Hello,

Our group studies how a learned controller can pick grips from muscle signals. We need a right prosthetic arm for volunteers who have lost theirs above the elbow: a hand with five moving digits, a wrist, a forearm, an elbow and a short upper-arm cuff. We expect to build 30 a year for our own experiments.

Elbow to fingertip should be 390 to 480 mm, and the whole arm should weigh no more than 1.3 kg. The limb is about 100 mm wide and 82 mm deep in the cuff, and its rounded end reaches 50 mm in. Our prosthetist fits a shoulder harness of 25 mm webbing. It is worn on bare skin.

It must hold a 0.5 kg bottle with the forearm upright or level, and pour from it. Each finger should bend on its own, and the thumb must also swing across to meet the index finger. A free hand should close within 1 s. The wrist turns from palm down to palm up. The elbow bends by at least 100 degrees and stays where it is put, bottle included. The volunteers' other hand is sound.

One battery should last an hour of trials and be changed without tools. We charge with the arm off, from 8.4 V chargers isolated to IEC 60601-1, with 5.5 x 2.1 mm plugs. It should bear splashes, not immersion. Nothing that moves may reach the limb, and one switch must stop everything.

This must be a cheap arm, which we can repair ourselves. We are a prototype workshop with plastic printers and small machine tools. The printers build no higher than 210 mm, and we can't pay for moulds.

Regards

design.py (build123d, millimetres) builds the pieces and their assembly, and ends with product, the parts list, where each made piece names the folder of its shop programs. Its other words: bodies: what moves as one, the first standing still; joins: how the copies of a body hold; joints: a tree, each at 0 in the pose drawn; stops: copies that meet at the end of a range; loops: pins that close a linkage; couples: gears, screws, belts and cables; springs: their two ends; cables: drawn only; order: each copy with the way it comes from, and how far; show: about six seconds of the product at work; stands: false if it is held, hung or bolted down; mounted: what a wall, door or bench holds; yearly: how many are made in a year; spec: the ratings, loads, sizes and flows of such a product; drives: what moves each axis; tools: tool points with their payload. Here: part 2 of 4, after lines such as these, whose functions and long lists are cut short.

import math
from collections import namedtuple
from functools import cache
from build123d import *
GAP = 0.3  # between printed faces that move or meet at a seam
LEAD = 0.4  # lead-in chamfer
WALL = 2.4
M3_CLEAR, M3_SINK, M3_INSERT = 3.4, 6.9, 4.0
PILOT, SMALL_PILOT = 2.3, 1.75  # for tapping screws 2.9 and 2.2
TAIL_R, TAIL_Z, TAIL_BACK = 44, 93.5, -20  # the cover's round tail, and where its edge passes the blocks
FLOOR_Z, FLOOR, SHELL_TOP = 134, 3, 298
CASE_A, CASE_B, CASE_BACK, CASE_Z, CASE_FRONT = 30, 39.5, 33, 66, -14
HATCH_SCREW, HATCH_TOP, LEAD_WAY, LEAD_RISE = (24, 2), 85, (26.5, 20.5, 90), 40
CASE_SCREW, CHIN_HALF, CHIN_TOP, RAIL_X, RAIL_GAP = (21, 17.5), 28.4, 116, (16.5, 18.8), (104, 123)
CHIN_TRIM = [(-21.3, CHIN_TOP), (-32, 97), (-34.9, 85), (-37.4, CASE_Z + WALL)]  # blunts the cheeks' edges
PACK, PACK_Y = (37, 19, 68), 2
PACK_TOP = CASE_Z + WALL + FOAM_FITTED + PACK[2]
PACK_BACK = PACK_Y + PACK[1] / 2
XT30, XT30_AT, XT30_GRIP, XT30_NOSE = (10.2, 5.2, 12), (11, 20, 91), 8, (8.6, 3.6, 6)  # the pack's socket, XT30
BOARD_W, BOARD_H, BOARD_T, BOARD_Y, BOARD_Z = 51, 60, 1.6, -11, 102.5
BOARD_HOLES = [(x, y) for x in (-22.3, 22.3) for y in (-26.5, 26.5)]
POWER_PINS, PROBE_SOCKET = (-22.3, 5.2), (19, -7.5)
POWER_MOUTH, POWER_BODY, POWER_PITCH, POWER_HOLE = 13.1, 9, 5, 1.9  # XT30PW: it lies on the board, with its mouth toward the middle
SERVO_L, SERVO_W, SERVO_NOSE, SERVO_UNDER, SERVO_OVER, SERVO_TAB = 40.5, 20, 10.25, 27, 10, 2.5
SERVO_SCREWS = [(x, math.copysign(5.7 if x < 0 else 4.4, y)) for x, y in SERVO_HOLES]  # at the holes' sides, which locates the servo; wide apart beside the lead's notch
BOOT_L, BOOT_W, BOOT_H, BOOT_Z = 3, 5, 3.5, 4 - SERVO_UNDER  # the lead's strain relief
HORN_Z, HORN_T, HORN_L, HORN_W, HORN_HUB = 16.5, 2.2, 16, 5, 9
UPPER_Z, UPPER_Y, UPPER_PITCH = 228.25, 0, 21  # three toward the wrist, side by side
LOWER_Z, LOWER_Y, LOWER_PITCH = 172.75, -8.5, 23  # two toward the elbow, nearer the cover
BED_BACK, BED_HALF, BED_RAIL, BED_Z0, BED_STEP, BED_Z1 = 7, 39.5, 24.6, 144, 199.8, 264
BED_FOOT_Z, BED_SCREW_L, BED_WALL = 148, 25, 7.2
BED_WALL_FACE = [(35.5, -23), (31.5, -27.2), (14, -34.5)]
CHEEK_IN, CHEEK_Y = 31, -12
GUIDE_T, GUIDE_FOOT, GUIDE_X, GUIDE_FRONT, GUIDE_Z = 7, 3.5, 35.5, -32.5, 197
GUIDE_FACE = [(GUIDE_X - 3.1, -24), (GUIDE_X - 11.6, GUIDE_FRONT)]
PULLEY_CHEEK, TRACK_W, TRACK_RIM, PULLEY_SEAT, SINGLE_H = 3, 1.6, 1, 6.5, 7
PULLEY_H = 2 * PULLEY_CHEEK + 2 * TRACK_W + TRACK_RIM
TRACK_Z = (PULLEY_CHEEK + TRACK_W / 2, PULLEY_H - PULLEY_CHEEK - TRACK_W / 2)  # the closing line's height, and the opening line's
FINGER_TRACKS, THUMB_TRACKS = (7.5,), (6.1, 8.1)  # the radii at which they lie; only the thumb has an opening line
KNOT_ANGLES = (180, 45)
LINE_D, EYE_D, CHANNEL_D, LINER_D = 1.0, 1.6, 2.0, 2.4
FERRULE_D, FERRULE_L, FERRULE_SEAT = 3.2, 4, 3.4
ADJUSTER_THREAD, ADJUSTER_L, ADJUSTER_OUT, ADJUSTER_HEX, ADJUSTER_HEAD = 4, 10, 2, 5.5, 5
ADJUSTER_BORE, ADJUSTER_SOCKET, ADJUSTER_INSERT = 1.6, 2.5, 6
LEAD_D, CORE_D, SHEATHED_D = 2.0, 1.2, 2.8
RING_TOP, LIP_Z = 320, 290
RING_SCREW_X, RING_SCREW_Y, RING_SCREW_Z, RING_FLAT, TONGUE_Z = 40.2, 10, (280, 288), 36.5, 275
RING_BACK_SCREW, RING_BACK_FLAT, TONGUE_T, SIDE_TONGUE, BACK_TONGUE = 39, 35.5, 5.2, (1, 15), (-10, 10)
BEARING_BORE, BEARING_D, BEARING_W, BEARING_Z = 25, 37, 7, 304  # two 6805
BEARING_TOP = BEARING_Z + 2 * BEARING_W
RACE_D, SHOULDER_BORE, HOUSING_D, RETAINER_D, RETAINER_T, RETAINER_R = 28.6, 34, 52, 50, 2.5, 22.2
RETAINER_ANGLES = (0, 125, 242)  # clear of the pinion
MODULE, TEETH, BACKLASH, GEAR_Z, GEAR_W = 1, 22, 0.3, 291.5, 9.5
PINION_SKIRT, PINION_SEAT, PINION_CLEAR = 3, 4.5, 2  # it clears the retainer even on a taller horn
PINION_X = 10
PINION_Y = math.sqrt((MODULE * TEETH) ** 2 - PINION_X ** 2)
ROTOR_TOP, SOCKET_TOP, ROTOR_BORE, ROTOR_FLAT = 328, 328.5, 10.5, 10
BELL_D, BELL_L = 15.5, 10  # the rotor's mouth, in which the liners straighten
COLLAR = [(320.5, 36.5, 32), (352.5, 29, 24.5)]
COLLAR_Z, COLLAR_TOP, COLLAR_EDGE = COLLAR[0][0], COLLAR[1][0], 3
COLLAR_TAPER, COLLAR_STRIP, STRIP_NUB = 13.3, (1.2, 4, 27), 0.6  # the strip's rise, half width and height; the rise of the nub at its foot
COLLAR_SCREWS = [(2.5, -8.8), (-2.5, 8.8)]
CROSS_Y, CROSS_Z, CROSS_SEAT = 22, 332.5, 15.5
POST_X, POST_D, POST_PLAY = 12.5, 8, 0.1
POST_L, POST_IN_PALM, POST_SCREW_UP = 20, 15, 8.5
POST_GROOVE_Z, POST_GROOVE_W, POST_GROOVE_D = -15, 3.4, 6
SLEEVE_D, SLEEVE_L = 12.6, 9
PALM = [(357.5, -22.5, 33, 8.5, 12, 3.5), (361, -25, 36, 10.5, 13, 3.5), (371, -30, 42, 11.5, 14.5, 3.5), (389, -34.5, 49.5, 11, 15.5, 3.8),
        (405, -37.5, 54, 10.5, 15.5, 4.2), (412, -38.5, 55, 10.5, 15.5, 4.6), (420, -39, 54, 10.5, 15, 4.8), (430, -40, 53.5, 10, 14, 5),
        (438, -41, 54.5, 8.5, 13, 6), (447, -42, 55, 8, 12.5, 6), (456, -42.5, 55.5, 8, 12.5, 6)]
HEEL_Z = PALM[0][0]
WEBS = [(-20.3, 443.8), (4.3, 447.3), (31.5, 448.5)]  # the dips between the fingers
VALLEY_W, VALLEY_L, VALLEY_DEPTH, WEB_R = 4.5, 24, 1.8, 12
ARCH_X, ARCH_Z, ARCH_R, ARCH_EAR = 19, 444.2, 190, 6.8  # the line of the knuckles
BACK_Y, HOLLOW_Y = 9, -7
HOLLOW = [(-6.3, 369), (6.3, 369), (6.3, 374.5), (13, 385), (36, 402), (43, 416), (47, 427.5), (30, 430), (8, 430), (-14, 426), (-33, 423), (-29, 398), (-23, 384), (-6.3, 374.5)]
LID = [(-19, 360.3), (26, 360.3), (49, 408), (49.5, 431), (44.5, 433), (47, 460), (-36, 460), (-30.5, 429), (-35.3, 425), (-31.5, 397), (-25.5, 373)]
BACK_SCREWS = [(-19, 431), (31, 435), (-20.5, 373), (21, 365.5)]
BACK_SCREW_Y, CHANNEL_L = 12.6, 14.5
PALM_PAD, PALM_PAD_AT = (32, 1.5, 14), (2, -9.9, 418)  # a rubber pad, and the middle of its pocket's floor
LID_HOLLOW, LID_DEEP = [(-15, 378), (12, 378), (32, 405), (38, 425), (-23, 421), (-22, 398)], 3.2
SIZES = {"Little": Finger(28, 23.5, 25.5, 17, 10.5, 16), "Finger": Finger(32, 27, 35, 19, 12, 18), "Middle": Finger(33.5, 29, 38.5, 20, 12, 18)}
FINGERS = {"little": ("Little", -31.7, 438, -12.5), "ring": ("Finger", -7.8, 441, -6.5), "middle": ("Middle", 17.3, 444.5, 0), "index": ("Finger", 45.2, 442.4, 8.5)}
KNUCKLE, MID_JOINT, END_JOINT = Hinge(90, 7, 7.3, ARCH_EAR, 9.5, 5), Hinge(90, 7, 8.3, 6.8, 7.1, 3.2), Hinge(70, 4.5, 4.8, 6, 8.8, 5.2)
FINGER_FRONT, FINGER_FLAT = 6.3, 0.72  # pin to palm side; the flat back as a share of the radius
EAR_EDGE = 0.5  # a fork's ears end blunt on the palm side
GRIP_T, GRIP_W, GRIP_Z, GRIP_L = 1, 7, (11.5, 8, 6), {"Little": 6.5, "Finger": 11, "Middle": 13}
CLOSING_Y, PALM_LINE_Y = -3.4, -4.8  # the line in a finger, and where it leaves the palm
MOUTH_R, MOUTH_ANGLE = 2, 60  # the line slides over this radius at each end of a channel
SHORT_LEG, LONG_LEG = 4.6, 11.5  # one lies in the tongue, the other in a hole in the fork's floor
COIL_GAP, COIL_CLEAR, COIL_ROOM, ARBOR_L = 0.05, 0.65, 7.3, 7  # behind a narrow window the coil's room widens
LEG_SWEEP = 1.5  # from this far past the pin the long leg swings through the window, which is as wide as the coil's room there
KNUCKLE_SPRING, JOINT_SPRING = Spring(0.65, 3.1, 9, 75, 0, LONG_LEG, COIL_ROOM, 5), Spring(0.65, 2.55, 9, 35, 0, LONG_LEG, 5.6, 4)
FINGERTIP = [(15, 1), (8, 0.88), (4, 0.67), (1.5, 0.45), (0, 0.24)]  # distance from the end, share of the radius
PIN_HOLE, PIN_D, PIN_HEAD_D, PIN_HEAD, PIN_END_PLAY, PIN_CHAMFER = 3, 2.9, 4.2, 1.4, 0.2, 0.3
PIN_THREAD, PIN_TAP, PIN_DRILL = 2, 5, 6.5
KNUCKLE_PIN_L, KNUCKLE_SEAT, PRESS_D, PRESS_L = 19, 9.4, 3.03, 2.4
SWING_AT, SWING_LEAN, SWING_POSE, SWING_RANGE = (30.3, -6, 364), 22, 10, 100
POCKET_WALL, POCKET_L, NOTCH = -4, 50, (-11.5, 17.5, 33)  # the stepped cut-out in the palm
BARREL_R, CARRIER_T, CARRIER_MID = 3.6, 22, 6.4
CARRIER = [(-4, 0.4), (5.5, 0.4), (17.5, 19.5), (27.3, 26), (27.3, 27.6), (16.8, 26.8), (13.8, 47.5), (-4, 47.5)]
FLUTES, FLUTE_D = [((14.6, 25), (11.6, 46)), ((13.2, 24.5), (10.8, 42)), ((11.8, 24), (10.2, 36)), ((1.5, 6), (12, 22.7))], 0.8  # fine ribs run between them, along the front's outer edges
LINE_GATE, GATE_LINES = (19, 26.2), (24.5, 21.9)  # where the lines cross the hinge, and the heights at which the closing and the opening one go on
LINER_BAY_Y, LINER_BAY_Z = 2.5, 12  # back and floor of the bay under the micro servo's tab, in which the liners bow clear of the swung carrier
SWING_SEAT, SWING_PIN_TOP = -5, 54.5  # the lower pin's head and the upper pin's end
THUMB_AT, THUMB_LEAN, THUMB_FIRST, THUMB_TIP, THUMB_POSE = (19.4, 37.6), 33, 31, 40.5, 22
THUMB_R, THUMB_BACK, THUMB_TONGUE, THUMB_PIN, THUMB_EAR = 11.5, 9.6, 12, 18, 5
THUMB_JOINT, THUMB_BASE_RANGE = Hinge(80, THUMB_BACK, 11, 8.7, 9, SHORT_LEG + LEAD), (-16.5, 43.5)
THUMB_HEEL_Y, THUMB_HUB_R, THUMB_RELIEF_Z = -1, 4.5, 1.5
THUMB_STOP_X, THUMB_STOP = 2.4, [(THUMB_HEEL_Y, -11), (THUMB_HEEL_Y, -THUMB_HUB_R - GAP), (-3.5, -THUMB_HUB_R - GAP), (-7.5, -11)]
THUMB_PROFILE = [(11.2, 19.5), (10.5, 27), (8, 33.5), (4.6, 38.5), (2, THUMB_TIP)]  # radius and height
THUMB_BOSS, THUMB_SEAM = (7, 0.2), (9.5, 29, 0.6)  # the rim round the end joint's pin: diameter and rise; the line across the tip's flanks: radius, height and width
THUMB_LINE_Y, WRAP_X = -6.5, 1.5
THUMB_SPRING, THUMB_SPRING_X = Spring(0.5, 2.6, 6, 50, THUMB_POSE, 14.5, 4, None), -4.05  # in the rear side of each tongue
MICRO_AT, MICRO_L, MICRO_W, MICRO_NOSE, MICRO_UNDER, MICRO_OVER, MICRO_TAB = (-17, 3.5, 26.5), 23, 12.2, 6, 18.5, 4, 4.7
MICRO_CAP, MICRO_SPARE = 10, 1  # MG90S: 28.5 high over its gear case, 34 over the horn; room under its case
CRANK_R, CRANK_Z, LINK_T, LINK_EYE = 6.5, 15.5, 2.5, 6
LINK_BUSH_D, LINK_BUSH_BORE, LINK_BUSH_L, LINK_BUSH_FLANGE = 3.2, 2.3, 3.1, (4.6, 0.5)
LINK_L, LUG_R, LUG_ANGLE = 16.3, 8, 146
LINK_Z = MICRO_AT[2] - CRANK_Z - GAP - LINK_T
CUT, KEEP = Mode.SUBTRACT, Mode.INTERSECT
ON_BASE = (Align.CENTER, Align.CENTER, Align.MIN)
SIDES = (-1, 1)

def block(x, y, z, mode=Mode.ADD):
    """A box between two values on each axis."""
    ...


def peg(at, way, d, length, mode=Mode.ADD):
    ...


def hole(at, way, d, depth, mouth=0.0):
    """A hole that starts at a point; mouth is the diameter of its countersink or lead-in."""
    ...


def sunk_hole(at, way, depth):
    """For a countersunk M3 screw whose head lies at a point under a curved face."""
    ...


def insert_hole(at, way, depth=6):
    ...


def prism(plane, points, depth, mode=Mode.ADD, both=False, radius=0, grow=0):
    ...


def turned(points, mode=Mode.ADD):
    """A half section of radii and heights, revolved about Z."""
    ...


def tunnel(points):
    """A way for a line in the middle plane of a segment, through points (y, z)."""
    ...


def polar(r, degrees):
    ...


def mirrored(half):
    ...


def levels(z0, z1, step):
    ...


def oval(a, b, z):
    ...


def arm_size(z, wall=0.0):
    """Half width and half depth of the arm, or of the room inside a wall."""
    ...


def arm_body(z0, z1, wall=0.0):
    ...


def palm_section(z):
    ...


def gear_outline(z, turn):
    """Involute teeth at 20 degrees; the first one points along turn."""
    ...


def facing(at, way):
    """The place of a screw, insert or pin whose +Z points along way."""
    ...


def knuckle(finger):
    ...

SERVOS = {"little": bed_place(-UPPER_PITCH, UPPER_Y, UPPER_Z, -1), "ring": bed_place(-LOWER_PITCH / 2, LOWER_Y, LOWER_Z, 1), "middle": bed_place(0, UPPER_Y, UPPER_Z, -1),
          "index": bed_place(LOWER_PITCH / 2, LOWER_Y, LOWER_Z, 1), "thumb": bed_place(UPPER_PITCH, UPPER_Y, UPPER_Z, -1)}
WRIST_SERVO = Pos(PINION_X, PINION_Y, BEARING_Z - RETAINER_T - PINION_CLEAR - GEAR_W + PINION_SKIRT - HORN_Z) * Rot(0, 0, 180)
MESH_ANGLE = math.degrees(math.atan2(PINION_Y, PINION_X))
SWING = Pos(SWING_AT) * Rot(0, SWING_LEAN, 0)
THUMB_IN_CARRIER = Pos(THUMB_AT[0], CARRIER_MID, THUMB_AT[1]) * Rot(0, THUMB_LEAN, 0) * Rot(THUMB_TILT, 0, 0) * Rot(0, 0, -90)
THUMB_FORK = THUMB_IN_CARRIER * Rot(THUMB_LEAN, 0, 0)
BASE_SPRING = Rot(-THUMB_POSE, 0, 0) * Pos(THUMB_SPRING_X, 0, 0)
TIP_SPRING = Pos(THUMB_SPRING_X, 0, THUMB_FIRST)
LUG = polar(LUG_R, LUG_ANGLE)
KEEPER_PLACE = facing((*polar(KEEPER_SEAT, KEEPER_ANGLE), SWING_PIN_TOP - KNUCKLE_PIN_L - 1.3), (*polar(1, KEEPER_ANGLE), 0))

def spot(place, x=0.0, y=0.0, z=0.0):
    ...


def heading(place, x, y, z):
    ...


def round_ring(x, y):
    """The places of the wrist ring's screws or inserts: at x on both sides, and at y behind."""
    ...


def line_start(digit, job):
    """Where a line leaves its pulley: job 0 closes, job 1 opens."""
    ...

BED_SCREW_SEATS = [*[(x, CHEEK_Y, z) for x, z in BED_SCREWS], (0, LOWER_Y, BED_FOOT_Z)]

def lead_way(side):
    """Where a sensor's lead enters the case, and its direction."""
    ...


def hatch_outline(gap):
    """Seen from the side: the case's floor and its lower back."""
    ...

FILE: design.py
@cache
def case_body():
    """Holds the pack, the converter and the board between the struts"""
    def side_view(inset):
        return [(-40, CASE_Z + inset), (CASE_BACK - 9 - inset * 0.4, CASE_Z + inset), (CASE_BACK - inset, CASE_Z + 9 + inset * 0.4), (CASE_BACK - inset, FLOOR_Z + inset), (-40, FLOOR_Z + inset)]

    with BuildPart() as room:
        extrude(oval(CASE_A - WALL, CASE_B - WALL, CASE_Z), amount=80)
        prism(Plane.YZ, side_view(WALL), 40, KEEP, both=True)
        for x, y in BOARD_HOLES:  # ribs that carry the board and flank the pack
            block((math.copysign(PACK[0] / 2 + GAP, x), math.copysign(40, x)), (BOARD_Y, 40 if y > 0 else PACK_BACK), (BOARD_Z + y - 6 if y > 0 else CASE_Z, BOARD_Z + y + 6), CUT)
            face = PACK_Y - PACK[1] / 2  # a lip on each lies over the pack's corner
            prism(Plane.XY.offset(BOARD_Z + y - 6), [(math.copysign(dx, x), face + dy) for dx, dy in ((19, 3), (15.2, -0.8), (15.2, -1.9), (19, -1.9))], 12, CUT)
        rail = [(40, HATCH_TOP), (PACK_BACK, HATCH_TOP), (PACK_BACK, RAIL_GAP[0]), (PACK_BACK + 7, RAIL_GAP[0]), (PACK_BACK + 7, RAIL_GAP[1]), (PACK_BACK, RAIL_GAP[1]),
                (PACK_BACK, FLOOR_Z + 5), (40, FLOOR_Z + 5)]
        for side in SIDES:  # the pack lies on two rails, each with a gap for a sensor's lead
            prism(Plane.YZ.offset(side * RAIL_X[0]), rail, side * (RAIL_X[1] - RAIL_X[0]), CUT)
        x, y, z = XT30_AT  # a pad for the pack's socket
        block((x - XT30[0] / 2, 40), (y + XT30[1] / 2, 40), (z - XT30[2] / 2, z + XT30[2] / 2), CUT)
    with BuildPart() as case:
        extrude(oval(CASE_A, CASE_B, CASE_Z), amount=FLOOR_Z - CASE_Z)
        prism(Plane.YZ, side_view(0), 40, KEEP, both=True)
        add(room.part, mode=CUT)
        # Open toward the cover; floor and cheeks run on to its inside, and shut the board in
        block((-40, 40), (-50, CASE_FRONT), (60, 140), CUT)
        with BuildPart():
            block((-CHIN_HALF, CHIN_HALF), (-50, CASE_FRONT), (CASE_Z, CHIN_TOP))
            block((WALL - CHIN_HALF, CHIN_HALF - WALL), (-60, 0), (CASE_Z + WALL, 140), CUT)
            prism(Plane.YZ, [*CHIN_TRIM, (-55, CASE_Z + WALL), (-55, CHIN_TOP + 1)], 40, CUT, both=True)
            add(arm_body(TAIL_Z - TAIL_R - 4, SHELL_TOP + 2, WALL + LEAD), mode=KEEP)
        for x, y in BOARD_HOLES:
            hole((x, BOARD_Y, BOARD_Z + y), (0, 1, 0), SMALL_PILOT, 7, 2.3)
        for side in SIDES:
            hole((side * CASE_SCREW[0], CASE_SCREW[1], FLOOR_Z), (0, 0, -1), PILOT, 8.5, 3)
            at, way = lead_way(side)
            hole(at - way * 5, way, 3, 13)  # for a sensor's lead
    return case.part


def make_elbow_case():
    with BuildPart() as case:
        add(case_body())
        prism(Plane.YZ, hatch_outline(0), 40, CUT, both=True)
        for side in SIDES:
            insert_hole((side * HATCH_SCREW[0], HATCH_SCREW[1], CASE_Z + WALL), (0, 0, 1), 7)
    return case.part


def make_battery_hatch():
    """With the elbow bent it is undone by hand. The pack's plug then hangs free for finger and thumb, and once it is pulled the pack slides out"""
    with BuildPart() as hatch:
        add(case_body())
        prism(Plane.YZ, hatch_outline(0.2), 40, KEEP, both=True)
        for side in SIDES:
            hole((side * HATCH_SCREW[0], HATCH_SCREW[1], CASE_Z), (0, 0, 1), M3_CLEAR, 5)
    return hatch.part


def make_controller_board():
    with BuildPart() as board:
        with BuildSketch():
            Rectangle(BOARD_W, BOARD_H)
            with Locations(BOARD_HOLES):
                Circle(1.35, mode=CUT)
            with Locations(POWER_PINS), GridLocations(0, POWER_PITCH, 1, 2):
                Circle(POWER_HOLE / 2, mode=CUT)
        extrude(amount=BOARD_T)
    return board.part


def make_servo_bed():
    """Its upper wall takes the liners' thrust, two cheeks carry that back to the servos, and a toe keeps the pack down"""
    with BuildPart() as bed:
        block((-BED_HALF, BED_HALF), (UPPER_Y, BED_BACK), (GUIDE_Z, BED_Z1))
        block((-BED_RAIL, BED_RAIL), (LOWER_Y, BED_BACK), (BED_Z0, BED_STEP))
        block((-3, 3), (LOWER_Y, BED_BACK), (PACK_TOP + 0.1, BED_Z0))
        prism(Plane.XY.offset(BED_Z1 - BED_WALL), mirrored([(BED_HALF, UPPER_Y), (BED_HALF, CHEEK_Y), *BED_WALL_FACE]), BED_WALL)
        for side in SIDES:
            block((side * CHEEK_IN, side * BED_HALF), (CHEEK_Y, UPPER_Y), (GUIDE_Z + GUIDE_T + GAP, BED_Z1))
        for half, z in ((UPPER_PITCH, UPPER_Z), (LOWER_PITCH / 2, LOWER_Z)):
            half += SERVO_W / 2 + GAP
            block((-half, half), (-20, 20), (z - SERVO_L / 2 - GAP, z + SERVO_L / 2 + GAP), CUT)
        for digit, place in SERVOS.items():
            for x, y in SERVO_SCREWS:
                hole(spot(place, x, y), (0, 1, 0), PILOT, 8, 3)
            with Locations(place):  # the strain relief and its folded lead pass this notch
                block((-SERVO_NOSE - BOOT_L - CORE_D - 2 * GAP, 0), (-BOOT_W / 2 - 0.2, BOOT_W / 2 + 0.2), (-SERVO_UNDER, 1), CUT)
            x, y, _ = line_start(digit, 0)
            hole((x, y, BED_Z1), (0, 0, -1), ADJUSTER_THREAD + 1, ADJUSTER_INSERT)
            hole((x, y, BED_Z1), (0, 0, -1), ADJUSTER_THREAD + 0.2, BED_WALL)
        x, y, _ = line_start("thumb", 1)
        hole((x, y, BED_Z1 - BED_WALL), (0, 0, 1), EYE_D, BED_WALL, 2.6)
        hole((x, y, BED_Z1), (0, 0, -1), FERRULE_SEAT, FERRULE_L)
        for at in BED_SCREW_SEATS:
            hole(at, (0, 1, 0), 3.2, 20)
        for side in SIDES:
            hole((side * GUIDE_X, UPPER_Y, GUIDE_Z + GUIDE_T / 2), (0, 1, 0), PILOT, 10, 3)
    return bed.part


def make_line_guide():
    """A bridge over the servos' tabs, with an eye for each line of the lower pulleys"""
    leg = GUIDE_FACE[0][0]
    with BuildPart() as bar:
        prism(Plane.XY, mirrored([(BED_HALF, UPPER_Y), (BED_HALF, UPPER_Y - GUIDE_FOOT), (leg, UPPER_Y - GUIDE_FOOT), *GUIDE_FACE]), GUIDE_T)
        prism(Plane.XY, mirrored([(leg - 1.7, 1), (leg - 1.7, -3.3), (BED_RAIL + 1, -12), (BED_RAIL + 1, -20)]), GUIDE_T, CUT)
        for digit in ("ring", "index"):
            x, y, _ = line_start(digit, 0)
            hole((x, y, 0), (0, 0, 1), CHANNEL_D, GUIDE_T, 2.6)
        for side in SIDES:
            hole((side * GUIDE_X, UPPER_Y, GUIDE_T / 2), (0, -1, 0), 3.2, GUIDE_FOOT)
    return bar.part


def adjuster_profile():
    r = ADJUSTER_THREAD / 2
    return [(r - 0.5, -ADJUSTER_L), (r, 0.5 - ADJUSTER_L), (r, -1.2), (r - 0.5, -1.2), (r - 0.5, 0)]


def make_line_adjuster():
    """A hollow M4 screw under a closing liner; turned out, it takes the slack from its digit"""
    with BuildPart() as adjuster:
        with BuildSketch():
            RegularPolygon(ADJUSTER_HEX / 2, 6, major_radius=False)
        extrude(amount=ADJUSTER_HEAD)
        turned([(0, -ADJUSTER_L), *adjuster_profile(), (0, 0)])
        hole((0, 0, ADJUSTER_HEAD), (0, 0, -1), ADJUSTER_BORE, ADJUSTER_HEAD + ADJUSTER_L)
        hole((0, 0, ADJUSTER_HEAD), (0, 0, -1), ADJUSTER_SOCKET, FERRULE_L)
    return adjuster.part


def horn_pocket(skirt=0):
    with BuildSketch(Plane.XY.offset(-skirt)) as pocket:
        SlotOverall(HORN_L + GAP, HORN_W + GAP)
        Circle(HORN_HUB / 2 + GAP / 2)
    extrude(pocket.sketch, amount=HORN_T + skirt, mode=CUT)


def pulley(radii, high):
    """A track for each line, keyed on the servo's horn; the lines are knotted on its outer face"""
    rim = max(radii) + 2
    with BuildPart() as wheel:
        outline = [(M3_CLEAR / 2, 0), (rim, 0)]
        for radius, z in zip(radii, TRACK_Z):
            root = radius - LINE_D / 2
            outline += [(rim, z - TRACK_W / 2), (root, z - TRACK_W / 2 + 0.2), (root, z + TRACK_W / 2 - 0.2), (rim, z + TRACK_W / 2)]
        turned(outline + [(rim, high), (M3_CLEAR / 2, high)])
        hole((0, 0, PULLEY_SEAT), (0, 0, 1), 6.2, high)
        horn_pocket()
        for radius, z, angle in zip(radii, TRACK_Z, KNOT_ANGLES):
            hole((*polar(radius - 0.2, angle), z), (0, 0, 1), 1.4, high)
    return wheel.part


def make_finger_pulley():
    return pulley(FINGER_TRACKS, SINGLE_H)


def make_thumb_pulley():
    return pulley(THUMB_TRACKS, PULLEY_H)


# ---------------------------------------------------------------- wrist
def make_wrist_ring():
    lip, pinion_room = arm_size(SHELL_TOP, WALL + 0.2), MODULE * (TEETH + 2) + 0.8
    with BuildPart() as room:
        extrude(oval(lip[0] - 3.5, lip[1] - 3, TONGUE_Z - 1), amount=BEARING_TOP - 3 - TONGUE_Z + 1)
        peg((0, 0, BEARING_Z), (0, 0, 1), HOUSING_D, 20, CUT)
        for side in SIDES:  # pillars that carry the servo, and bosses for the shell's screws
            block((side * (SERVO_L / 2 + 0.5), side * 45), (PINION_Y - 9, PINION_Y + 9), (270, RING_TOP), CUT)
            block((side * (RING_FLAT - TONGUE_T), side * 45), (-WALL, PINION_Y), (270, RING_TOP), CUT)
        block(BACK_TONGUE, (RING_BACK_FLAT - TONGUE_T, 45), (270, RING_TOP), CUT)
        peg((0, 0, GEAR_Z), (0, 0, 1), RETAINER_D + 2 * GAP, BEARING_Z - GEAR_Z)
        peg((PINION_X, PINION_Y, GEAR_Z - 3), (0, 0, 1), pinion_room, GEAR_W + 4)
    with BuildPart() as ring:
        add(arm_body(SHELL_TOP, RING_TOP))
        extrude(oval(*lip, SHELL_TOP), amount=LIP_Z - SHELL_TOP)
        with BuildPart() as pillars:
            extrude(oval(lip[0] - 0.3, lip[1] - 0.3, LIP_Z), amount=WRIST_SERVO.position.Z + SERVO_TAB - LIP_Z)
            block((-30, 30), (PINION_Y - 8.9, PINION_Y + 8.9), (270, LIP_Z), KEEP)
        for side in SIDES:
            block((side * (RING_FLAT - TONGUE_T), side * RING_FLAT), SIDE_TONGUE, (TONGUE_Z, LIP_Z))
        block(BACK_TONGUE, (RING_BACK_FLAT - TONGUE_T, RING_BACK_FLAT), (TONGUE_Z, LIP_Z))
        add(room.part, mode=CUT)
        # Seat of the two 6805 bearings
        hole((0, 0, BEARING_Z), (0, 0, 1), BEARING_D, 2 * BEARING_W, BEARING_D + 2 * LEAD)
        hole((0, 0, BEARING_Z), (0, 0, 1), SHOULDER_BORE, 20)
        hole((0, 0, 270), (0, 0, 1), RETAINER_D + 2 * GAP, GEAR_Z - 270)
        hole((PINION_X, PINION_Y, 270), (0, 0, 1), pinion_room, GEAR_Z - 270)
        for angle in RETAINER_ANGLES:
            hole((*polar(RETAINER_R, angle), BEARING_Z), (0, 0, 1), SMALL_PILOT, 9, 2.3)
        for x, y in SERVO_SCREWS:
            hole(spot(WRIST_SERVO, x, y, SERVO_TAB), (0, 0, 1), PILOT, 8, 3)
        for side in SIDES:
            block((side * RING_FLAT, side * 45), (0, 2 * RING_SCREW_Y + 1), (LIP_Z - 1, SHELL_TOP), CUT)
        block((-15, 15), (RING_BACK_FLAT, 45), (LIP_Z - 1, SHELL_TOP), CUT)
        for place in round_ring(RING_FLAT, RING_BACK_FLAT):
            insert_hole(place.position, heading(place, 0, 0, -1), TONGUE_T)
    return ring.part


def make_bearing_retainer():
    with BuildPart() as retainer:
        with BuildSketch():
            Circle(RETAINER_D / 2)
            Circle(SHOULDER_BORE / 2, mode=CUT)
            with Locations([polar(RETAINER_R, angle) for angle in RETAINER_ANGLES]):
                Circle(1.2, mode=CUT)
        extrude(amount=RETAINER_T)
    return retainer.part


def make_wrist_rotor():
    """Gear, shoulder and journal for the 6805 bearings; the lines pass through it"""
    r, bore = BEARING_BORE / 2, ROTOR_BORE / 2
    with BuildPart() as rotor:
        extrude(gear_outline(GEAR_Z, MESH_ANGLE), amount=GEAR_W + 0.5)
        turned([(0, GEAR_Z + GEAR_W + 0.5), (RACE_D / 2, GEAR_Z + GEAR_W + 0.5), (RACE_D / 2, BEARING_Z), (r, BEARING_Z), (r, ROTOR_TOP - 0.8), (r - 0.8, ROTOR_TOP), (0, ROTOR_TOP)])
        with BuildSketch(Plane.XZ):
            with BuildLine():
                bell = TangentArc((bore, GEAR_Z + BELL_L), (BELL_D / 2, GEAR_Z), tangent=(0, -1))
                Polyline(bell @ 1, (0, GEAR_Z), (0, ROTOR_TOP), (bore, ROTOR_TOP), bell @ 0)
            make_face()
        revolve(axis=Axis.Z, mode=CUT)
        block((ROTOR_FLAT, 20), (-20, 20), (BEARING_TOP + 1, ROTOR_TOP), CUT)
        for x, y in COLLAR_SCREWS:
            hole((x, y, ROTOR_TOP), (0, 0, -1), PILOT, 12, 3)
    return rotor.part


def make_wrist_pinion():
    with BuildPart() as pinion:
        extrude(gear_outline(-PINION_SKIRT, MESH_ANGLE + 180 / TEETH), amount=GEAR_W)
        horn_pocket(PINION_SKIRT)
        hole((0, 0, 0), (0, 0, 1), M3_CLEAR, GEAR_W)
        hole((0, 0, PINION_SEAT), (0, 0, 1), 6.2, GEAR_W)
    return pinion.part


def post_hole(at, way, depth, lead_in):
    """It ends in the drill's point"""
    hole(at, way, POST_D, depth, lead_in)
    with Locations(Plane(Vector(at) + Vector(way) * depth, z_dir=way)):
        Cone(POST_D / 2, 0.5, 2.1, align=ON_BASE, mode=CUT)


@cache
def collar_body():
    with BuildPart() as body:
        for z, a, b in COLLAR:
            with BuildSketch(Plane.XY.offset(z)):
                Ellipse(b, a, rotation=90)
        loft()
        fillet(body.faces().sort_by(Axis.Z)[-1].edges(), COLLAR_EDGE)
        chamfer(body.faces().sort_by(Axis.Z)[0].edges(), LEAD)
        # The left post's hole is drilled; the right one is printed with play, which the cap takes up
        post_hole((-POST_X, 0, COLLAR_TOP), (0, 0, -1), POST_L, POST_D + 2 * LEAD)
        hole((POST_X, 0, COLLAR_TOP), (0, 0, -1), POST_D + 0.2, POST_L, POST_D + 2 * LEAD)
        for side in SIDES:
            with BuildSketch(Plane.YZ.offset(CROSS_SEAT)):
                SlotCenterPoint((side * (CROSS_Y + 5), CROSS_Z), (side * CROSS_Y, CROSS_Z), 6.6)
            extrude(amount=25, mode=CUT)
            hole((POST_X, side * CROSS_Y, CROSS_Z), (1, 0, 0), M3_CLEAR, 10)
    return body.part


def make_wrist_collar():
    with BuildPart() as collar:
        add(collar_body())
        block((POST_X - 0.2, 50), (-40, 40), (COLLAR_Z - 1, HEEL_Z), CUT)
        with Locations(Pos(0, 0, COLLAR_Z) * Rot(0, 0, 208) * Pos(34.9, 0, 0) * Rot(0, -COLLAR_TAPER, 0)):  # a narrow facet on the little finger's side
            block((0, 5), (-15, 15), (-5, 40), CUT)
        (proud, half, high), flank = COLLAR_STRIP, Pos(-COLLAR[0][1], 0, COLLAR_Z) * Rot(0, COLLAR_TAPER, 0)  # a raised strip beside it
        prism(Plane(flank * Plane.XZ.location), [(2, 1), (-proud - STRIP_NUB, 1), (-proud - STRIP_NUB, 3), (-proud, 4.5), (-proud, high - 3), (2, high + 3)], half, both=True)
        # The screws draw this boss onto the inner rings; a flat in the socket takes the rotor's torque
        with BuildPart():
            peg((0, 0, BEARING_TOP), (0, 0, 1), RACE_D, COLLAR_Z - BEARING_TOP)
            block((POST_X - 0.2, 50), (-40, 40), (COLLAR_Z - GAP, HEEL_Z), CUT)
        with BuildPart(mode=CUT):
            peg((0, 0, BEARING_TOP), (0, 0, 1), BEARING_BORE + 0.2, SOCKET_TOP - BEARING_TOP)
            block((ROTOR_FLAT + 0.1, 20), (-20, 20), (BEARING_TOP + 1.3, SOCKET_TOP), CUT)
        hole((0, 0, ROTOR_TOP), (0, 0, 1), ROTOR_BORE, 30)
        for x, y in COLLAR_SCREWS:
            hole((x, y, ROTOR_TOP), (0, 0, 1), 3.2, 30)
        for side in SIDES:
            insert_hole((POST_X - 0.2, side * CROSS_Y, CROSS_Z), (-1, 0, 0), 8)
        # The set screw that holds the left post
        at = Vector(-POST_X, 11, COLLAR_TOP + POST_GROOVE_Z)
        hole(at, (0, 1, 0), 5.5, 25)
        insert_hole(at, (0, -1, 0), 4)
        hole(at, (0, -1, 0), 3.2, 11)
    return collar.part


def make_collar_cap():
    with BuildPart() as cap:
        add(collar_body())
        block((-50, POST_X + 0.2), (-40, 40), (COLLAR_Z - 1, HEEL_Z), CUT)
        with BuildPart():  # a bead that lies in the right post's groove
            peg((POST_X, 0, COLLAR_TOP + POST_GROOVE_Z - POST_GROOVE_W / 2 + 0.2), (0, 0, 1), POST_D + 1, POST_GROOVE_W - 0.4)
            hole((POST_X, 0, COLLAR_Z), (0, 0, 1), POST_GROOVE_D + 0.2, 40)
            block((0, POST_X + 0.2), (-9, 9), (COLLAR_Z, HEEL_Z), CUT)
    return cap.part


POST_TOP, POST_SCREW_Z = HEEL_Z - COLLAR_TOP + POST_IN_PALM, HEEL_Z + POST_SCREW_UP


def post_profile():
    """From the foot up; z = 0 is the collar's top."""
    r, low, high = (POST_D - POST_PLAY) / 2, POST_GROOVE_Z - POST_GROOVE_W / 2, POST_GROOVE_Z + POST_GROOVE_W / 2
    return [(0, -POST_L), (r - 0.8, -POST_L), (r, -POST_L + 0.8), (r, low), (POST_GROOVE_D / 2, low), (POST_GROOVE_D / 2, high), (r, high), (r, POST_TOP - 0.8), (r - 0.8, POST_TOP), (0, POST_TOP)]


def make_wrist_post():
    with BuildPart() as post:
        turned(post_profile())
        hole((0, -POST_D, POST_SCREW_Z - COLLAR_TOP), (0, 1, 0), 3, 2 * POST_D)  # tapped M3 for a screw through the palm
    return post.part


def make_line_sleeve():
    """Hides and guards the liners in the wrist's gap."""
    with BuildPart() as sleeve:
        turned([(ROTOR_BORE / 2, 0), (SLEEVE_D / 2, 0), (SLEEVE_D / 2, SLEEVE_L - LEAD), (SLEEVE_D / 2 - LEAD, SLEEVE_L), (ROTOR_BORE / 2, SLEEVE_L)])
    return sleeve.part


# ---------------------------------------------------------------- palm
@cache
def hand_body():
    """The whole palm, before the lid is cut from its back."""
    with BuildPart() as hand:
        loft([palm_section(z) for z in levels(HEEL_Z, PALM[-1][0], 3)])
        # The knuckles' ears are rounded along an arch
        centre = (ARCH_X, 0, ARCH_Z - ARCH_R)
        with BuildSketch(Plane(centre, x_dir=(0, 1, 0), z_dir=(1, 0, 0))) as waste:
            with Locations((0, ARCH_R)):
                Polygon((-20, -7), (20, -7), (20, 30), (-20, 30), align=None)
                with BuildSketch(mode=Mode.PRIVATE) as ear:
                    Polygon((-11.5, -12), (14, -12), (14, ARCH_EAR), (-6.5, ARCH_EAR), align=None)
                    fillet(ear.vertices().group_by(Axis.Y)[-1], ARCH_EAR - 0.3)
                add(ear.sketch, mode=CUT)
        revolve(waste.sketch.rotate(Axis(centre, (0, 1, 0)), -25), Axis(centre, (0, 1, 0)), 45, mode=CUT)
        for x, z in WEBS:
            saddle = 13
            with BuildSketch(Plane.XZ.offset(-2.5)) as dip:
                with Locations((x, z + WEB_R)):
                    Circle(WEB_R)
            about = Axis((x, 2.5, z - saddle), (1, 0, 0))
            revolve(dip.sketch.rotate(about, -90), about, 180, mode=CUT)
        for finger, (size, *_) in FINGERS.items():
            half = SIZES[size].tongue / 2 + GAP
            with Locations(knuckle(finger)):
                block((-half, half), (-20, 20), (-KNUCKLE.floor, 20), CUT)
        with Locations(SWING):
            block((POCKET_WALL, 40), (-30, 30), (0, POCKET_L), CUT)
        with Locations(SWING * Rot(0, 0, 90 - SWING_RANGE)):  # the cut-out's wall leans back for the opposed thumb
            block((POCKET_WALL, 0), (-30, 0), (0, POCKET_L), CUT)
    return hand.part


def pin_slots(finger, play=0.0):
    """The slots beside an inner knuckle, in which its pin drops in from the back"""
    half = SIZES[FINGERS[finger][0]].tongue / 2 + GAP
    return [(side * (half + play), side * (KNUCKLE_PIN_L / 2 + 0.2 - play)) for side in SIDES], (-PIN_HOLE / 2 + play, PIN_HOLE / 2 - play)

def leg_slot(play=0.0):
    """An inner knuckle's spring drops in with its pin, and its long leg lies in this slot"""
    return [side * (CHANNEL_D / 2 - play) - coil_half(KNUCKLE_SPRING) for side in SIDES], (play - LONG_LEG - 0.5, -KNUCKLE.floor - play)


def make_palm():
    with BuildPart() as palm:
        add(hand_body())
        prism(Plane.XZ.offset(-BACK_Y), LID, -20, CUT, radius=2, grow=GAP / 2)
        prism(Plane.XZ.offset(-HOLLOW_Y), HOLLOW, -20, CUT, radius=2.5)
        (x, y, z), (wide, _, high) = PALM_PAD_AT, PALM_PAD  # a shallow pocket for the rubber pad
        block((x - wide / 2 - GAP, x + wide / 2 + GAP), (-20, y), (z - high / 2 - GAP, z + high / 2 + GAP), CUT)
        # The wrist: bore for the lines, the sleeve's seat, and the posts' sockets and screws
        hole((0, 0, HEEL_Z), (0, 0, 1), ROTOR_BORE, 14)
        hole((0, 0, HEEL_Z), (0, 0, 1), SLEEVE_D + 0.2, SLEEVE_L - HEEL_Z + COLLAR_TOP + 0.1, SLEEVE_D + 1)
        for side in SIDES:
            post_hole((side * POST_X, 0, HEEL_Z), (0, 0, 1), POST_IN_PALM, POST_D + LEAD)
            hole((side * POST_X, BACK_Y - 0.2, POST_SCREW_Z), (0, -1, 0), M3_CLEAR, BACK_Y - 0.2, M3_SINK - 0.2)
            hole((side * POST_X, BACK_Y - 0.2, POST_SCREW_Z), (0, 1, 0), M3_SINK - 0.2, 1)
        for x, z in BACK_SCREWS:
            insert_hole((x, BACK_Y, z), (0, -1, 0))
        for finger, (size, *_) in FINGERS.items():
            if finger in OUTER_KNUCKLES:
                leg_hole(knuckle(finger), knuckle_spring(SIZES[size]))
            mouth(spot(knuckle(finger), 0, PALM_LINE_Y, -KNUCKLE.floor), heading(knuckle(finger), 0, 0, -1))
            with Locations(knuckle(finger)):
                hole((0, PALM_LINE_Y, 0), (0, 0, -1), CHANNEL_D, CHANNEL_L)
                hole((0, PALM_LINE_Y, FERRULE_L - CHANNEL_L), (0, 0, -1), FERRULE_SEAT, 8)
                if finger in ("ring", "middle"):
                    slots, z = pin_slots(finger)
                    hole((slots[0][1], 0, 0), (1, 0, 0), PIN_HOLE, 2 * slots[1][1])
                    for x in slots:
                        block(x, (0, 20), z, CUT)
                    x, z = leg_slot()
                    block(x, (KNUCKLE_SPRING.r - 1, 20), z, CUT)
                else:
                    side = 1 if finger == "index" else -1
                    hole((side * KNUCKLE_SEAT, 0, 0), (-side, 0, 0), PIN_HOLE, KNUCKLE_PIN_L + 1)
                    hole((side * KNUCKLE_SEAT, 0, 0), (side, 0, 0), PIN_HEAD_D + 0.6, 4)
        with Locations(SWING):
            block((NOTCH[0], 0), (-30, -7.5), NOTCH[1:], CUT)
            hole((0, 0, SWING_SEAT), (0, 0, 1), PIN_HOLE, SWING_PIN_TOP + GAP - SWING_SEAT)
            hole((0, 0, SWING_SEAT), (0, 0, -1), PIN_HEAD_D + 0.4, 6)
            # Cradle of the micro servo, room for its crank and link, and a way for the thumb's liners
            x, y, z = MICRO_AT
            near, far, floor = x + MICRO_NOSE + 0.15, x + MICRO_NOSE - MICRO_L - 0.15, y - MICRO_W / 2
            block((far - 7, near + 6), (floor - 1, 8), (z - 5, z + 2.5))
            block((far + 10, near + 6), (floor - 1, 8), (z, z + MICRO_UNDER))
            block((far, near), (floor, 30), (z - MICRO_CAP - 1, z + MICRO_UNDER + MICRO_SPARE), CUT)
            block((far - MICRO_TAB, near + MICRO_TAB), (floor, 30), (z - SERVO_TAB - 0.15, z + 0.15), CUT)
            block((x - CRANK_R - LINK_EYE / 2 - GAP, 0), (floor, 30), (LINK_Z - 3.2, z - MICRO_CAP + 1.5), CUT)
            block((x - 12.5, x), (floor - 2.6, floor + 3), (2, LINE_GATE[1] - 0.3), CUT)
            block((x, 0), (floor - 2.6, LINER_BAY_Y), (LINER_BAY_Z, LINE_GATE[1] - 0.3), CUT)
    return palm.part


def make_hand_cover():
    """The back of the hand"""
    with BuildPart() as cover:
        add(hand_body())
        prism(Plane.XZ.offset(-BACK_Y), LID, -20, KEEP, radius=2)
        prism(Plane.XZ.offset(-BACK_Y), LID_HOLLOW, -LID_DEEP, CUT, radius=4)
        for finger in ("ring", "middle"):  # keys that shut the inner knuckle pins in and bear their springs' legs
            slots, z = pin_slots(finger, 0.15)
            with Locations(knuckle(finger)):
                for x in slots:
                    block(x, (PIN_D / 2 + 0.05, BACK_Y + 0.5), z)
                x, z = leg_slot(0.15)
                block(x, (KNUCKLE_SPRING.r + KNUCKLE_SPRING.wire / 2, BACK_Y + 0.5), z)
        with Locations(SWING):  # a rib that holds the micro servo down
            x, y, z = MICRO_AT
            block((x + MICRO_NOSE - 5, x + MICRO_NOSE), (y + MICRO_W / 2, BACK_Y + LID_DEEP - SWING_AT[1] + 0.5), (z - MICRO_OVER + 1, z + MICRO_UNDER - 1))
        for x, z in BACK_SCREWS:
            sunk_hole((x, BACK_SCREW_Y, z), (0, -1, 0), 5)
    return cover.part


# ---------------------------------------------------------------- fingers
LOWER_END = Rot(0, 180, 0)  # at either end of a segment, local Z points out of it and Y to its back


def nose(end, reach, swing, back, heel=2.5):
    """Rounds an end about its pin on the palm side, and leaves a square heel behind as its stop."""
    corner = Vector(-reach * math.tan(math.radians(swing / 2)), reach)
    far = corner - Vector(polar(70, swing))
    with BuildSketch(Plane.YZ) as outline:
        Polygon((back, far.Y), (back, reach - heel), (back - heel, reach), corner, far, align=None)
        fillet(outline.vertices().sort_by_distance(corner)[0], reach)
    extrude(end * outline.sketch, amount=15, both=True, mode=KEEP)


def pin_hole():
    hole((-15, 0, 0), (1, 0, 0), PIN_HOLE, 30)


def coil_half(spring):
    """From the middle of a spring to each leg."""
    return (spring.turns + spring.bent / 360) * (spring.wire + COIL_GAP) / 2


def knuckle_spring(size):
    return JOINT_SPRING if size == SIZES["Little"] else KNUCKLE_SPRING


def torsion_spring(spring):
    """About X, with its long leg down. Closing the joint winds it up."""
    half = coil_half(spring)
    with BuildPart() as wound:
        with BuildLine():
            coil = Helix(spring.wire + COIL_GAP, 2 * half, spring.r)
        with BuildSketch(Plane(coil @ 0, z_dir=coil % 0)):
            Circle(spring.wire / 2)
        sweep(is_frenet=True)
        first, last = wound.faces().filter_by(GeomType.PLANE).sort_by(Axis.Z)
        extrude(first, amount=spring.leg, dir=(0, -1, 0))
        extrude(last, amount=SHORT_LEG, dir=(*polar(1, 90 + spring.bent), 0))
    with BuildPart() as fitted:
        add(Plane.YZ.offset(-half).location * wound.part)
    return fitted.part


def make_knuckle_spring():
    return torsion_spring(KNUCKLE_SPRING)


def make_joint_spring():
    return torsion_spring(JOINT_SPRING)


def make_thumb_spring():
    return torsion_spring(THUMB_SPRING)


def make_knuckle_sleeve():
    return make_tube(KNUCKLE_SPRING.sleeve, PIN_HOLE, -ARBOR_L / 2, ARBOR_L / 2)


def make_joint_sleeve():
    return make_tube(JOINT_SPRING.sleeve, PIN_HOLE, -ARBOR_L / 2, ARBOR_L / 2)


def leg_hole(place, spring):
    """A spring's leg presses on the back of this hole"""
    hole(spot(place, -coil_half(spring), spring.r + (spring.wire - CHANNEL_D) / 2), heading(place, 0, 0, -1), CHANNEL_D, spring.leg + 0.5)


def mouth(at, way, d=CHANNEL_D):
    """Flares a channel's end, so that the line runs over no edge"""
    r, deep = d / 2, polar(MOUTH_R, MOUTH_ANGLE)[1]
    arc = [(r + MOUTH_R - u, deep - v) for u, v in (polar(MOUTH_R, MOUTH_ANGLE * share) for share in (0, 0.5, 1))]
    with BuildSketch(Plane.XZ) as half:
        with BuildLine():
            ThreePointArc(*arc)
            Polyline(arc[-1], (0, 0), (0, deep), arc[0])
        make_face()
    revolve(facing(at, way) * half.sketch, Axis(at, way), mode=CUT)


def tongue(end, size, hinge, spring):
    """A tongue with a window for the spring, whose short leg lies on the window's floor."""
    across, floor, room = (-COIL_ROOM / 2, COIL_ROOM / 2), spring.r + spring.wire / 2, spring.r + COIL_CLEAR
    with Locations(end):
        for side in SIDES:
            block((side * size.tongue / 2, side * 15), (-15, 15), (-hinge.shoulder, 15), CUT)
        block((-spring.window / 2, spring.window / 2), (-15, floor), (-hinge.window, 15), CUT)
        block(across, (0, floor), (-max(hinge.window, SHORT_LEG + LEAD), 0), CUT)
        block(across, (-room, floor), (-min(room, hinge.window), 0), CUT)
        block(across, (-room, room), (-2, 15), CUT)
        block(across, (-15, 0), (LEG_SWEEP, 15), CUT)
        pin_hole()


def fork(end, tongue_w, pin, hinge):
    """Two ears, each with a flat seat for the pin's head."""
    with Locations(end):
        peg((-pin / 2, 0, 0), (1, 0, 0), PIN_HEAD_D + 1, pin)
        block((-tongue_w / 2 - GAP, tongue_w / 2 + GAP), (-15, 15), (-hinge.floor, 15), CUT)
        pin_hole()
        for side in SIDES:
            hole((side * pin / 2, 0, 0), (side, 0, 0), PIN_HEAD_D + 1, 5)
            hole((side * pin / 2, 0, 0), (-side, 0, 0), PIN_HOLE, 1, PIN_HOLE + 0.6)


def finger_section(size):
    """Radius, middle and back of a finger."""
    r = size.width / 2
    return r, r - FINGER_FRONT, r - FINGER_FRONT + FINGER_FLAT * r


def finger_fork(end, size, hinge):
    r, middle, _ = finger_section(size)
    half = math.sqrt(r ** 2 - (size.tongue / 2 + GAP + EAR_EDGE) ** 2)
    fork(end, size.tongue, size.pin, hinge)
    with Locations(end):
        block((-15, 15), (-15, middle - half), (-hinge.floor, 15), CUT)
    leg_hole(end, JOINT_SPRING)


def channel(z0, z1, both=True):
    hole((0, CLOSING_Y, z0), (0, 0, 1), CHANNEL_D, z1 - z0)
    mouth((0, CLOSING_Y, z0), (0, 0, 1))
    if both:
        mouth((0, CLOSING_Y, z1), (0, 0, -1))


def proximal(size):
    (r, middle, back), top = finger_section(size), Pos(0, 0, size.first)
    with BuildPart() as segment:
        peg((0, middle, -10), (0, 0, 1), 2 * r, size.first + 20)
        nose(LOWER_END, KNUCKLE.reach, KNUCKLE.swing, back)
        nose(top, MID_JOINT.ear, MID_JOINT.swing, back)
        tongue(LOWER_END, size, KNUCKLE, knuckle_spring(size))
        finger_fork(top, size, MID_JOINT)
        channel(KNUCKLE.window, size.first - MID_JOINT.floor)
    return segment.part


def medial(size):
    (r, middle, back), top = finger_section(size), Pos(0, 0, size.second)
    with BuildPart() as segment:
        peg((0, middle, -10), (0, 0, 1), 2 * r, size.second + 20)
        nose(LOWER_END, MID_JOINT.reach, MID_JOINT.swing, back)
        nose(top, END_JOINT.reach, END_JOINT.swing, back)
        tongue(LOWER_END, size, MID_JOINT, JOINT_SPRING)
        tongue(top, size, END_JOINT, JOINT_SPRING)
        channel(MID_JOINT.window, size.second - END_JOINT.window)
    return segment.part


KNOT_Z, KNOT_D = LONG_LEG + 3, 4


def distal(size):
    r, middle, back = finger_section(size)
    dome = [(r * share, size.tip - down * r / 10) for down, share in FINGERTIP]
    with BuildPart() as segment:
        with BuildSketch(Plane.XZ.offset(-middle)):
            with BuildLine():
                Spline(*dome, tangents=[(0, 1), (-1, 0.5)])
                Polyline(dome[-1], (0, size.tip), (0, -10), (r, -10), dome[0])
            make_face()
        revolve(axis=Axis((0, middle, 0), (0, 0, 1)))
        nose(LOWER_END, END_JOINT.ear, END_JOINT.swing, back)
        finger_fork(LOWER_END, size, END_JOINT)
        channel(END_JOINT.floor, KNOT_Z, both=False)
        hole((0, CLOSING_Y - 1.2, KNOT_Z), (0, 1, 0), KNOT_D, 20)  # the line is knotted in this well
    return segment.part


def make_little_proximal():
    return proximal(SIZES["Little"])


def make_little_medial():
    return medial(SIZES["Little"])


def make_little_distal():
    return distal(SIZES["Little"])


def make_finger_proximal():
    return proximal(SIZES["Finger"])


def make_finger_medial():
    return medial(SIZES["Finger"])


def make_finger_distal():
    return distal(SIZES["Finger"])


def make_middle_proximal():
    return proximal(SIZES["Middle"])


def make_middle_medial():
    return medial(SIZES["Middle"])


def make_middle_distal():
    return distal(SIZES["Middle"])


def make_grip_pad(size):
    """Of rubber sheet, stuck on a segment's palm side; it starts at z = 0"""
    (r, middle, _), length = finger_section(SIZES[size]), GRIP_L[size]
    with BuildPart() as pad:
        peg((0, middle, 0), (0, 0, 1), 2 * (r + GRIP_T), length)
        hole((0, middle, 0), (0, 0, 1), 2 * r, length)
        block((-GRIP_W / 2, GRIP_W / 2), (-15, 0), (-1, length + 1), KEEP)
    return pad.part


PIN_HEAD_PROFILE = [(PIN_HEAD_D / 2, 0), (PIN_HEAD_D / 2, PIN_HEAD - 0.7), (PIN_HEAD_D / 2 - 0.7, PIN_HEAD), (0, PIN_HEAD)]
KNUCKLE_SHANK = [(0, -KNUCKLE_PIN_L), (PIN_D / 2 - PIN_CHAMFER, -KNUCKLE_PIN_L), (PIN_D / 2, PIN_CHAMFER - KNUCKLE_PIN_L), (PIN_D / 2, -PRESS_L - LEAD), (PRESS_D / 2, -PRESS_L), (PRESS_D / 2, 0)]


def headed_pin(shank):
    with BuildPart() as pin:
        turned(shank + PIN_HEAD_PROFILE)
    return pin.part


def joint_shank(across):
    """The screw in its end seats on the pin, so that it doesn't squeeze the fork."""
    length = across + PIN_END_PLAY
    return [(0, -length), (PIN_D / 2 - 0.15, -length), (PIN_D / 2, -length + 0.15), (PIN_D / 2, 0)]


def joint_pin(across):
    shank = joint_shank(across)
    with BuildPart() as pin:
        add(headed_pin(shank))
        hole((0, 0, shank[0][1]), (0, 0, 1), PIN_THREAD, PIN_TAP)
        hole((0, 0, shank[0][1]), (0, 0, 1), PIN_THREAD - 0.4, PIN_DRILL)
    return pin.part


def make_joint_pin():
    return joint_pin(SIZES["Finger"].pin)


def make_short_joint_pin():
    return joint_pin(SIZES["Little"].pin)


def make_knurled_pin():
    """The knurled land under its head holds it in the palm, and its far end rests in the next ear; the knurl is drawn plain"""
    return headed_pin(KNUCKLE_SHANK)


def make_plain_pin():
    """For the inner knuckles and the top of the thumb's hinge, where it is shut in"""
    with BuildPart() as pin:
        Cylinder(PIN_D / 2, KNUCKLE_PIN_L)
        chamfer(pin.edges().filter_by(GeomType.CIRCLE), PIN_CHAMFER)
    return pin.part


# ---------------------------------------------------------------- thumb
CARRIER_LINES = [[(1.5, 1, GATE_LINES[0]), spot(THUMB_FORK, 0, -7.9, -4.1)], [(1.5, 1, GATE_LINES[1]), spot(THUMB_FORK, 0, -2.4, -10.7)]]  # closing, opening
CARRIER_SEAT = 0.62  # share of each way that its liner fills
EYE_WAY, EYE_BACK = (CARRIER_LINES[0][1] - Vector(CARRIER_LINES[0][0])).normalized(), 1.8  # the closing line's eye is flared this far before its way's end


def make_thumb_carrier():
    """Z is the swing's axis, X points out of the palm's edge."""
    front, back = -BARREL_R, CARRIER_T - BARREL_R
    with BuildPart() as carrier:
        prism(Plane.XZ.offset(-front), CARRIER, -CARRIER_T)
        low = carrier.edges().filter_by(lambda edge: edge.length > 20.5 and abs(edge.center().Y - (front + back) / 2) > 1 and 1 < edge.center().X < 15 and 5 < edge.center().Z < 15)
        fillet(low, 6)
        chamfer(carrier.edges().filter_by(lambda edge: 14 < edge.center().X < 17 and abs(edge.center().Z - THUMB_AT[1]) < 2), 1.5)
        for (x0, z0), (x1, z1) in FLUTES:
            hole((x0, front, z0), (x1 - x0, 0, z1 - z0), FLUTE_D, math.hypot(x1 - x0, z1 - z0))
        # Its inner edge is a barrel round the hinge
        with BuildSketch() as plan:
            Circle(BARREL_R)
            Polygon((0, front - 0.1), (40, front - 0.1), (40, back + 1), (-1, back + 1), (-BARREL_R + 0.1, 0.5), (0, 0), align=None)
        extrude(amount=60, mode=KEEP)
        peg((0, 0, CARRIER[-1][1]), (0, 0, 1), 2 * BARREL_R - 0.4, POCKET_L - GAP - CARRIER[-1][1])
        # The fork for the thumb
        with Locations(THUMB_FORK):
            with BuildPart(mode=Mode.PRIVATE) as ears:
                peg((-THUMB_PIN / 2, 0, 0), (1, 0, 0), 2 * THUMB_EAR, THUMB_PIN)
                block((-THUMB_PIN / 2, THUMB_PIN / 2), (-8, 0), (-THUMB_EAR + 0.1, THUMB_EAR - 0.1))
            add(ears.part)
            half = THUMB_TONGUE / 2 + GAP
            with BuildPart(mode=Mode.PRIVATE) as slot:
                peg((-half, 0, 0), (1, 0, 0), 2 * THUMB_BACK + 1, 2 * half)
                peg((-1.1, 0, 0), (1, 0, 0), 2 * THUMB_BACK + 3.2, 2.2)
                prism(Plane.YZ, [(-9, -4.5), (-12.6, 0.5), (-15.6, 10), (-15.6, 14), (8, 14), (8, 0)], half, both=True)
                block((0, 15), (-14, 8), (11, 15))
            add(slot.part, mode=CUT)
            pin_hole()
            for side in SIDES:
                hole((side * THUMB_PIN / 2, 0, 0), (side, 0, 0), PIN_HEAD_D + 1, 5)
        opened = THUMB_IN_CARRIER * Rot(THUMB_BASE_RANGE[0], 0, 0)  # the stop stands where the open thumb's heel comes to lie
        prism(Plane(opened * Plane.YZ.offset(THUMB_STOP_X).location), THUMB_STOP, half - THUMB_STOP_X)
        leg_hole(THUMB_IN_CARRIER * BASE_SPRING, THUMB_SPRING)
        # The lines come in on the hinge
        block((-5, 4.2), (-5, 3), LINE_GATE, CUT)
        for start, end in CARRIER_LINES:
            way = Vector(end) - Vector(start)
            hole(start, way, FERRULE_SEAT, way.length * CARRIER_SEAT)
            hole(start, way, EYE_D, way.length + 1)
        mouth(CARRIER_LINES[0][1] - EYE_WAY * EYE_BACK, -EYE_WAY, EYE_D)
        hole((0, 0, -1), (0, 0, 1), PIN_HOLE, 60)
        with Locations(KEEPER_PLACE):
            hole((0, 0, 0), (0, 0, -1), SMALL_PILOT, 10.3)
            hole((0, 0, 0), (0, 0, 1), 4.6, 15)
        # The lug for the link
        hole((*LUG, -1), (0, 0, 1), LINK_EYE + 1, LINK_Z + LINK_T + GAP + 1)
        with BuildSketch(Plane.XY.offset(LINK_Z + LINK_T + GAP)):
            SlotCenterPoint((LUG[0] / 2, LUG[1] + 1.5), LUG, LINK_EYE)
        extrude(amount=6.7)
        hole((*LUG, LINK_Z), (0, 0, 1), SMALL_PILOT, 11)
    return carrier.part


def make_thumb_link():
    """From the servo's crank to the carrier's lug"""
    with BuildPart() as link:
        with BuildSketch():
            Rectangle(LINK_L, 3.2, align=(Align.MIN, Align.CENTER))
            with Locations((0, 0), (LINK_L, 0)):
                Circle(LINK_EYE / 2)
                Circle(LINK_BUSH_D / 2 + 0.1, mode=CUT)
        extrude(amount=LINK_T)
    return link.part


def link_bush_profile():
    r, bore, (flange, thick) = LINK_BUSH_D / 2, LINK_BUSH_BORE / 2, LINK_BUSH_FLANGE
    return [(bore, -LINK_BUSH_L), (r, -LINK_BUSH_L), (r, 0), (flange / 2, 0), (flange / 2, thick), (bore, thick)]


def make_link_bush():
    """Its screw is drawn tight on it, and the link turns on it"""
    with BuildPart() as bush:
        turned(link_bush_profile())
    return bush.part


def thumb_tongue(shoulder):
    """A round tongue; the opening line rides over its back. shoulder: points (y, z) where the full width begins."""
    nose(LOWER_END, THUMB_BACK, 72, THUMB_BACK, 0.1)
    with BuildSketch(Plane.YZ) as corner:
        Rectangle(15, 15, align=(Align.MIN, Align.MAX))
        Circle(THUMB_BACK - 0.05, mode=CUT)
    extrude(corner.sketch, amount=15, both=True, mode=CUT)
    for side in SIDES:
        prism(Plane.YZ.offset(side * THUMB_TONGUE / 2), [(-15, -15), *shoulder, (15, -15)], side * 10, CUT)
    block((-15, CHANNEL_D + 0.1), (-15, -3.5), (-15, THUMB_JOINT.window), CUT)
    # The spring's pocket
    across = (-15, THUMB_SPRING.window - THUMB_TONGUE / 2)
    block(across, (-15, THUMB_SPRING.r + THUMB_SPRING.wire / 2), (-15, THUMB_JOINT.window), CUT)
    block(across, (0, THUMB_SPRING.r + COIL_CLEAR), (-15, 1.8), CUT)
    pin_hole()


THUMB_FIRST_BACK = [(10.4, 2.5), (7, 9), (7, THUMB_FIRST - THUMB_JOINT.floor + 1)]
THUMB_TIP_BACK = [(10.4, 8), (6.8, 14.5), (6.8, 25)]


def make_thumb_proximal():
    top = Pos(0, 0, THUMB_FIRST)
    with BuildPart() as segment:
        peg((0, 0, -12), (0, 0, 1), 2 * THUMB_R, THUMB_FIRST + 24)
        with BuildPart(mode=CUT):  # the ears are rounded; the body under them stays full
            block((-15, 15), (-15, 15), (THUMB_FIRST - THUMB_JOINT.floor, 50))
            with BuildPart(mode=CUT):
                block((-14, 14), (-14, 14), (0, 50))
                nose(top, THUMB_JOINT.ear, THUMB_JOINT.swing, THUMB_BACK + 1, 5)
        thumb_tongue([(-15, 15.6), (-2.2, 12.6), (2, 5.6), (5.6, 2), (15, 0)])
        with BuildPart(mode=CUT):  # room for the carrier's stop and the closing line
            block((-15, 15), (-15, THUMB_HEEL_Y), (-15, THUMB_RELIEF_Z))
            hole((-15, 0, 0), (1, 0, 0), 2 * THUMB_HUB_R, 30)
        boss, rise = THUMB_BOSS
        peg((-THUMB_R - rise, 0, THUMB_FIRST), (1, 0, 0), boss, 2 * (THUMB_R + rise))
        fork(top, THUMB_TONGUE, THUMB_PIN, THUMB_JOINT)
        leg_hole(TIP_SPRING, THUMB_SPRING)
        hole((0, THUMB_LINE_Y, 0), (0, 0, 1), CHANNEL_D, THUMB_FIRST)
        mouth((0, THUMB_LINE_Y, THUMB_JOINT.window), (0, 0, 1))
        mouth((0, THUMB_LINE_Y, THUMB_FIRST - THUMB_JOINT.floor), (0, 0, -1))
        tunnel(THUMB_FIRST_BACK)
    return segment.part


def thumb_wrap():
    """Points (y, z) on the thumb's tip along which the closing line wraps over it to its knot."""
    rim = [(math.sqrt(r * r - WRAP_X ** 2), z) for r, z in THUMB_PROFILE[1:4]]
    return [(-y, z) for y, z in rim] + [(0, THUMB_TIP - 0.6)] + rim[:0:-1]
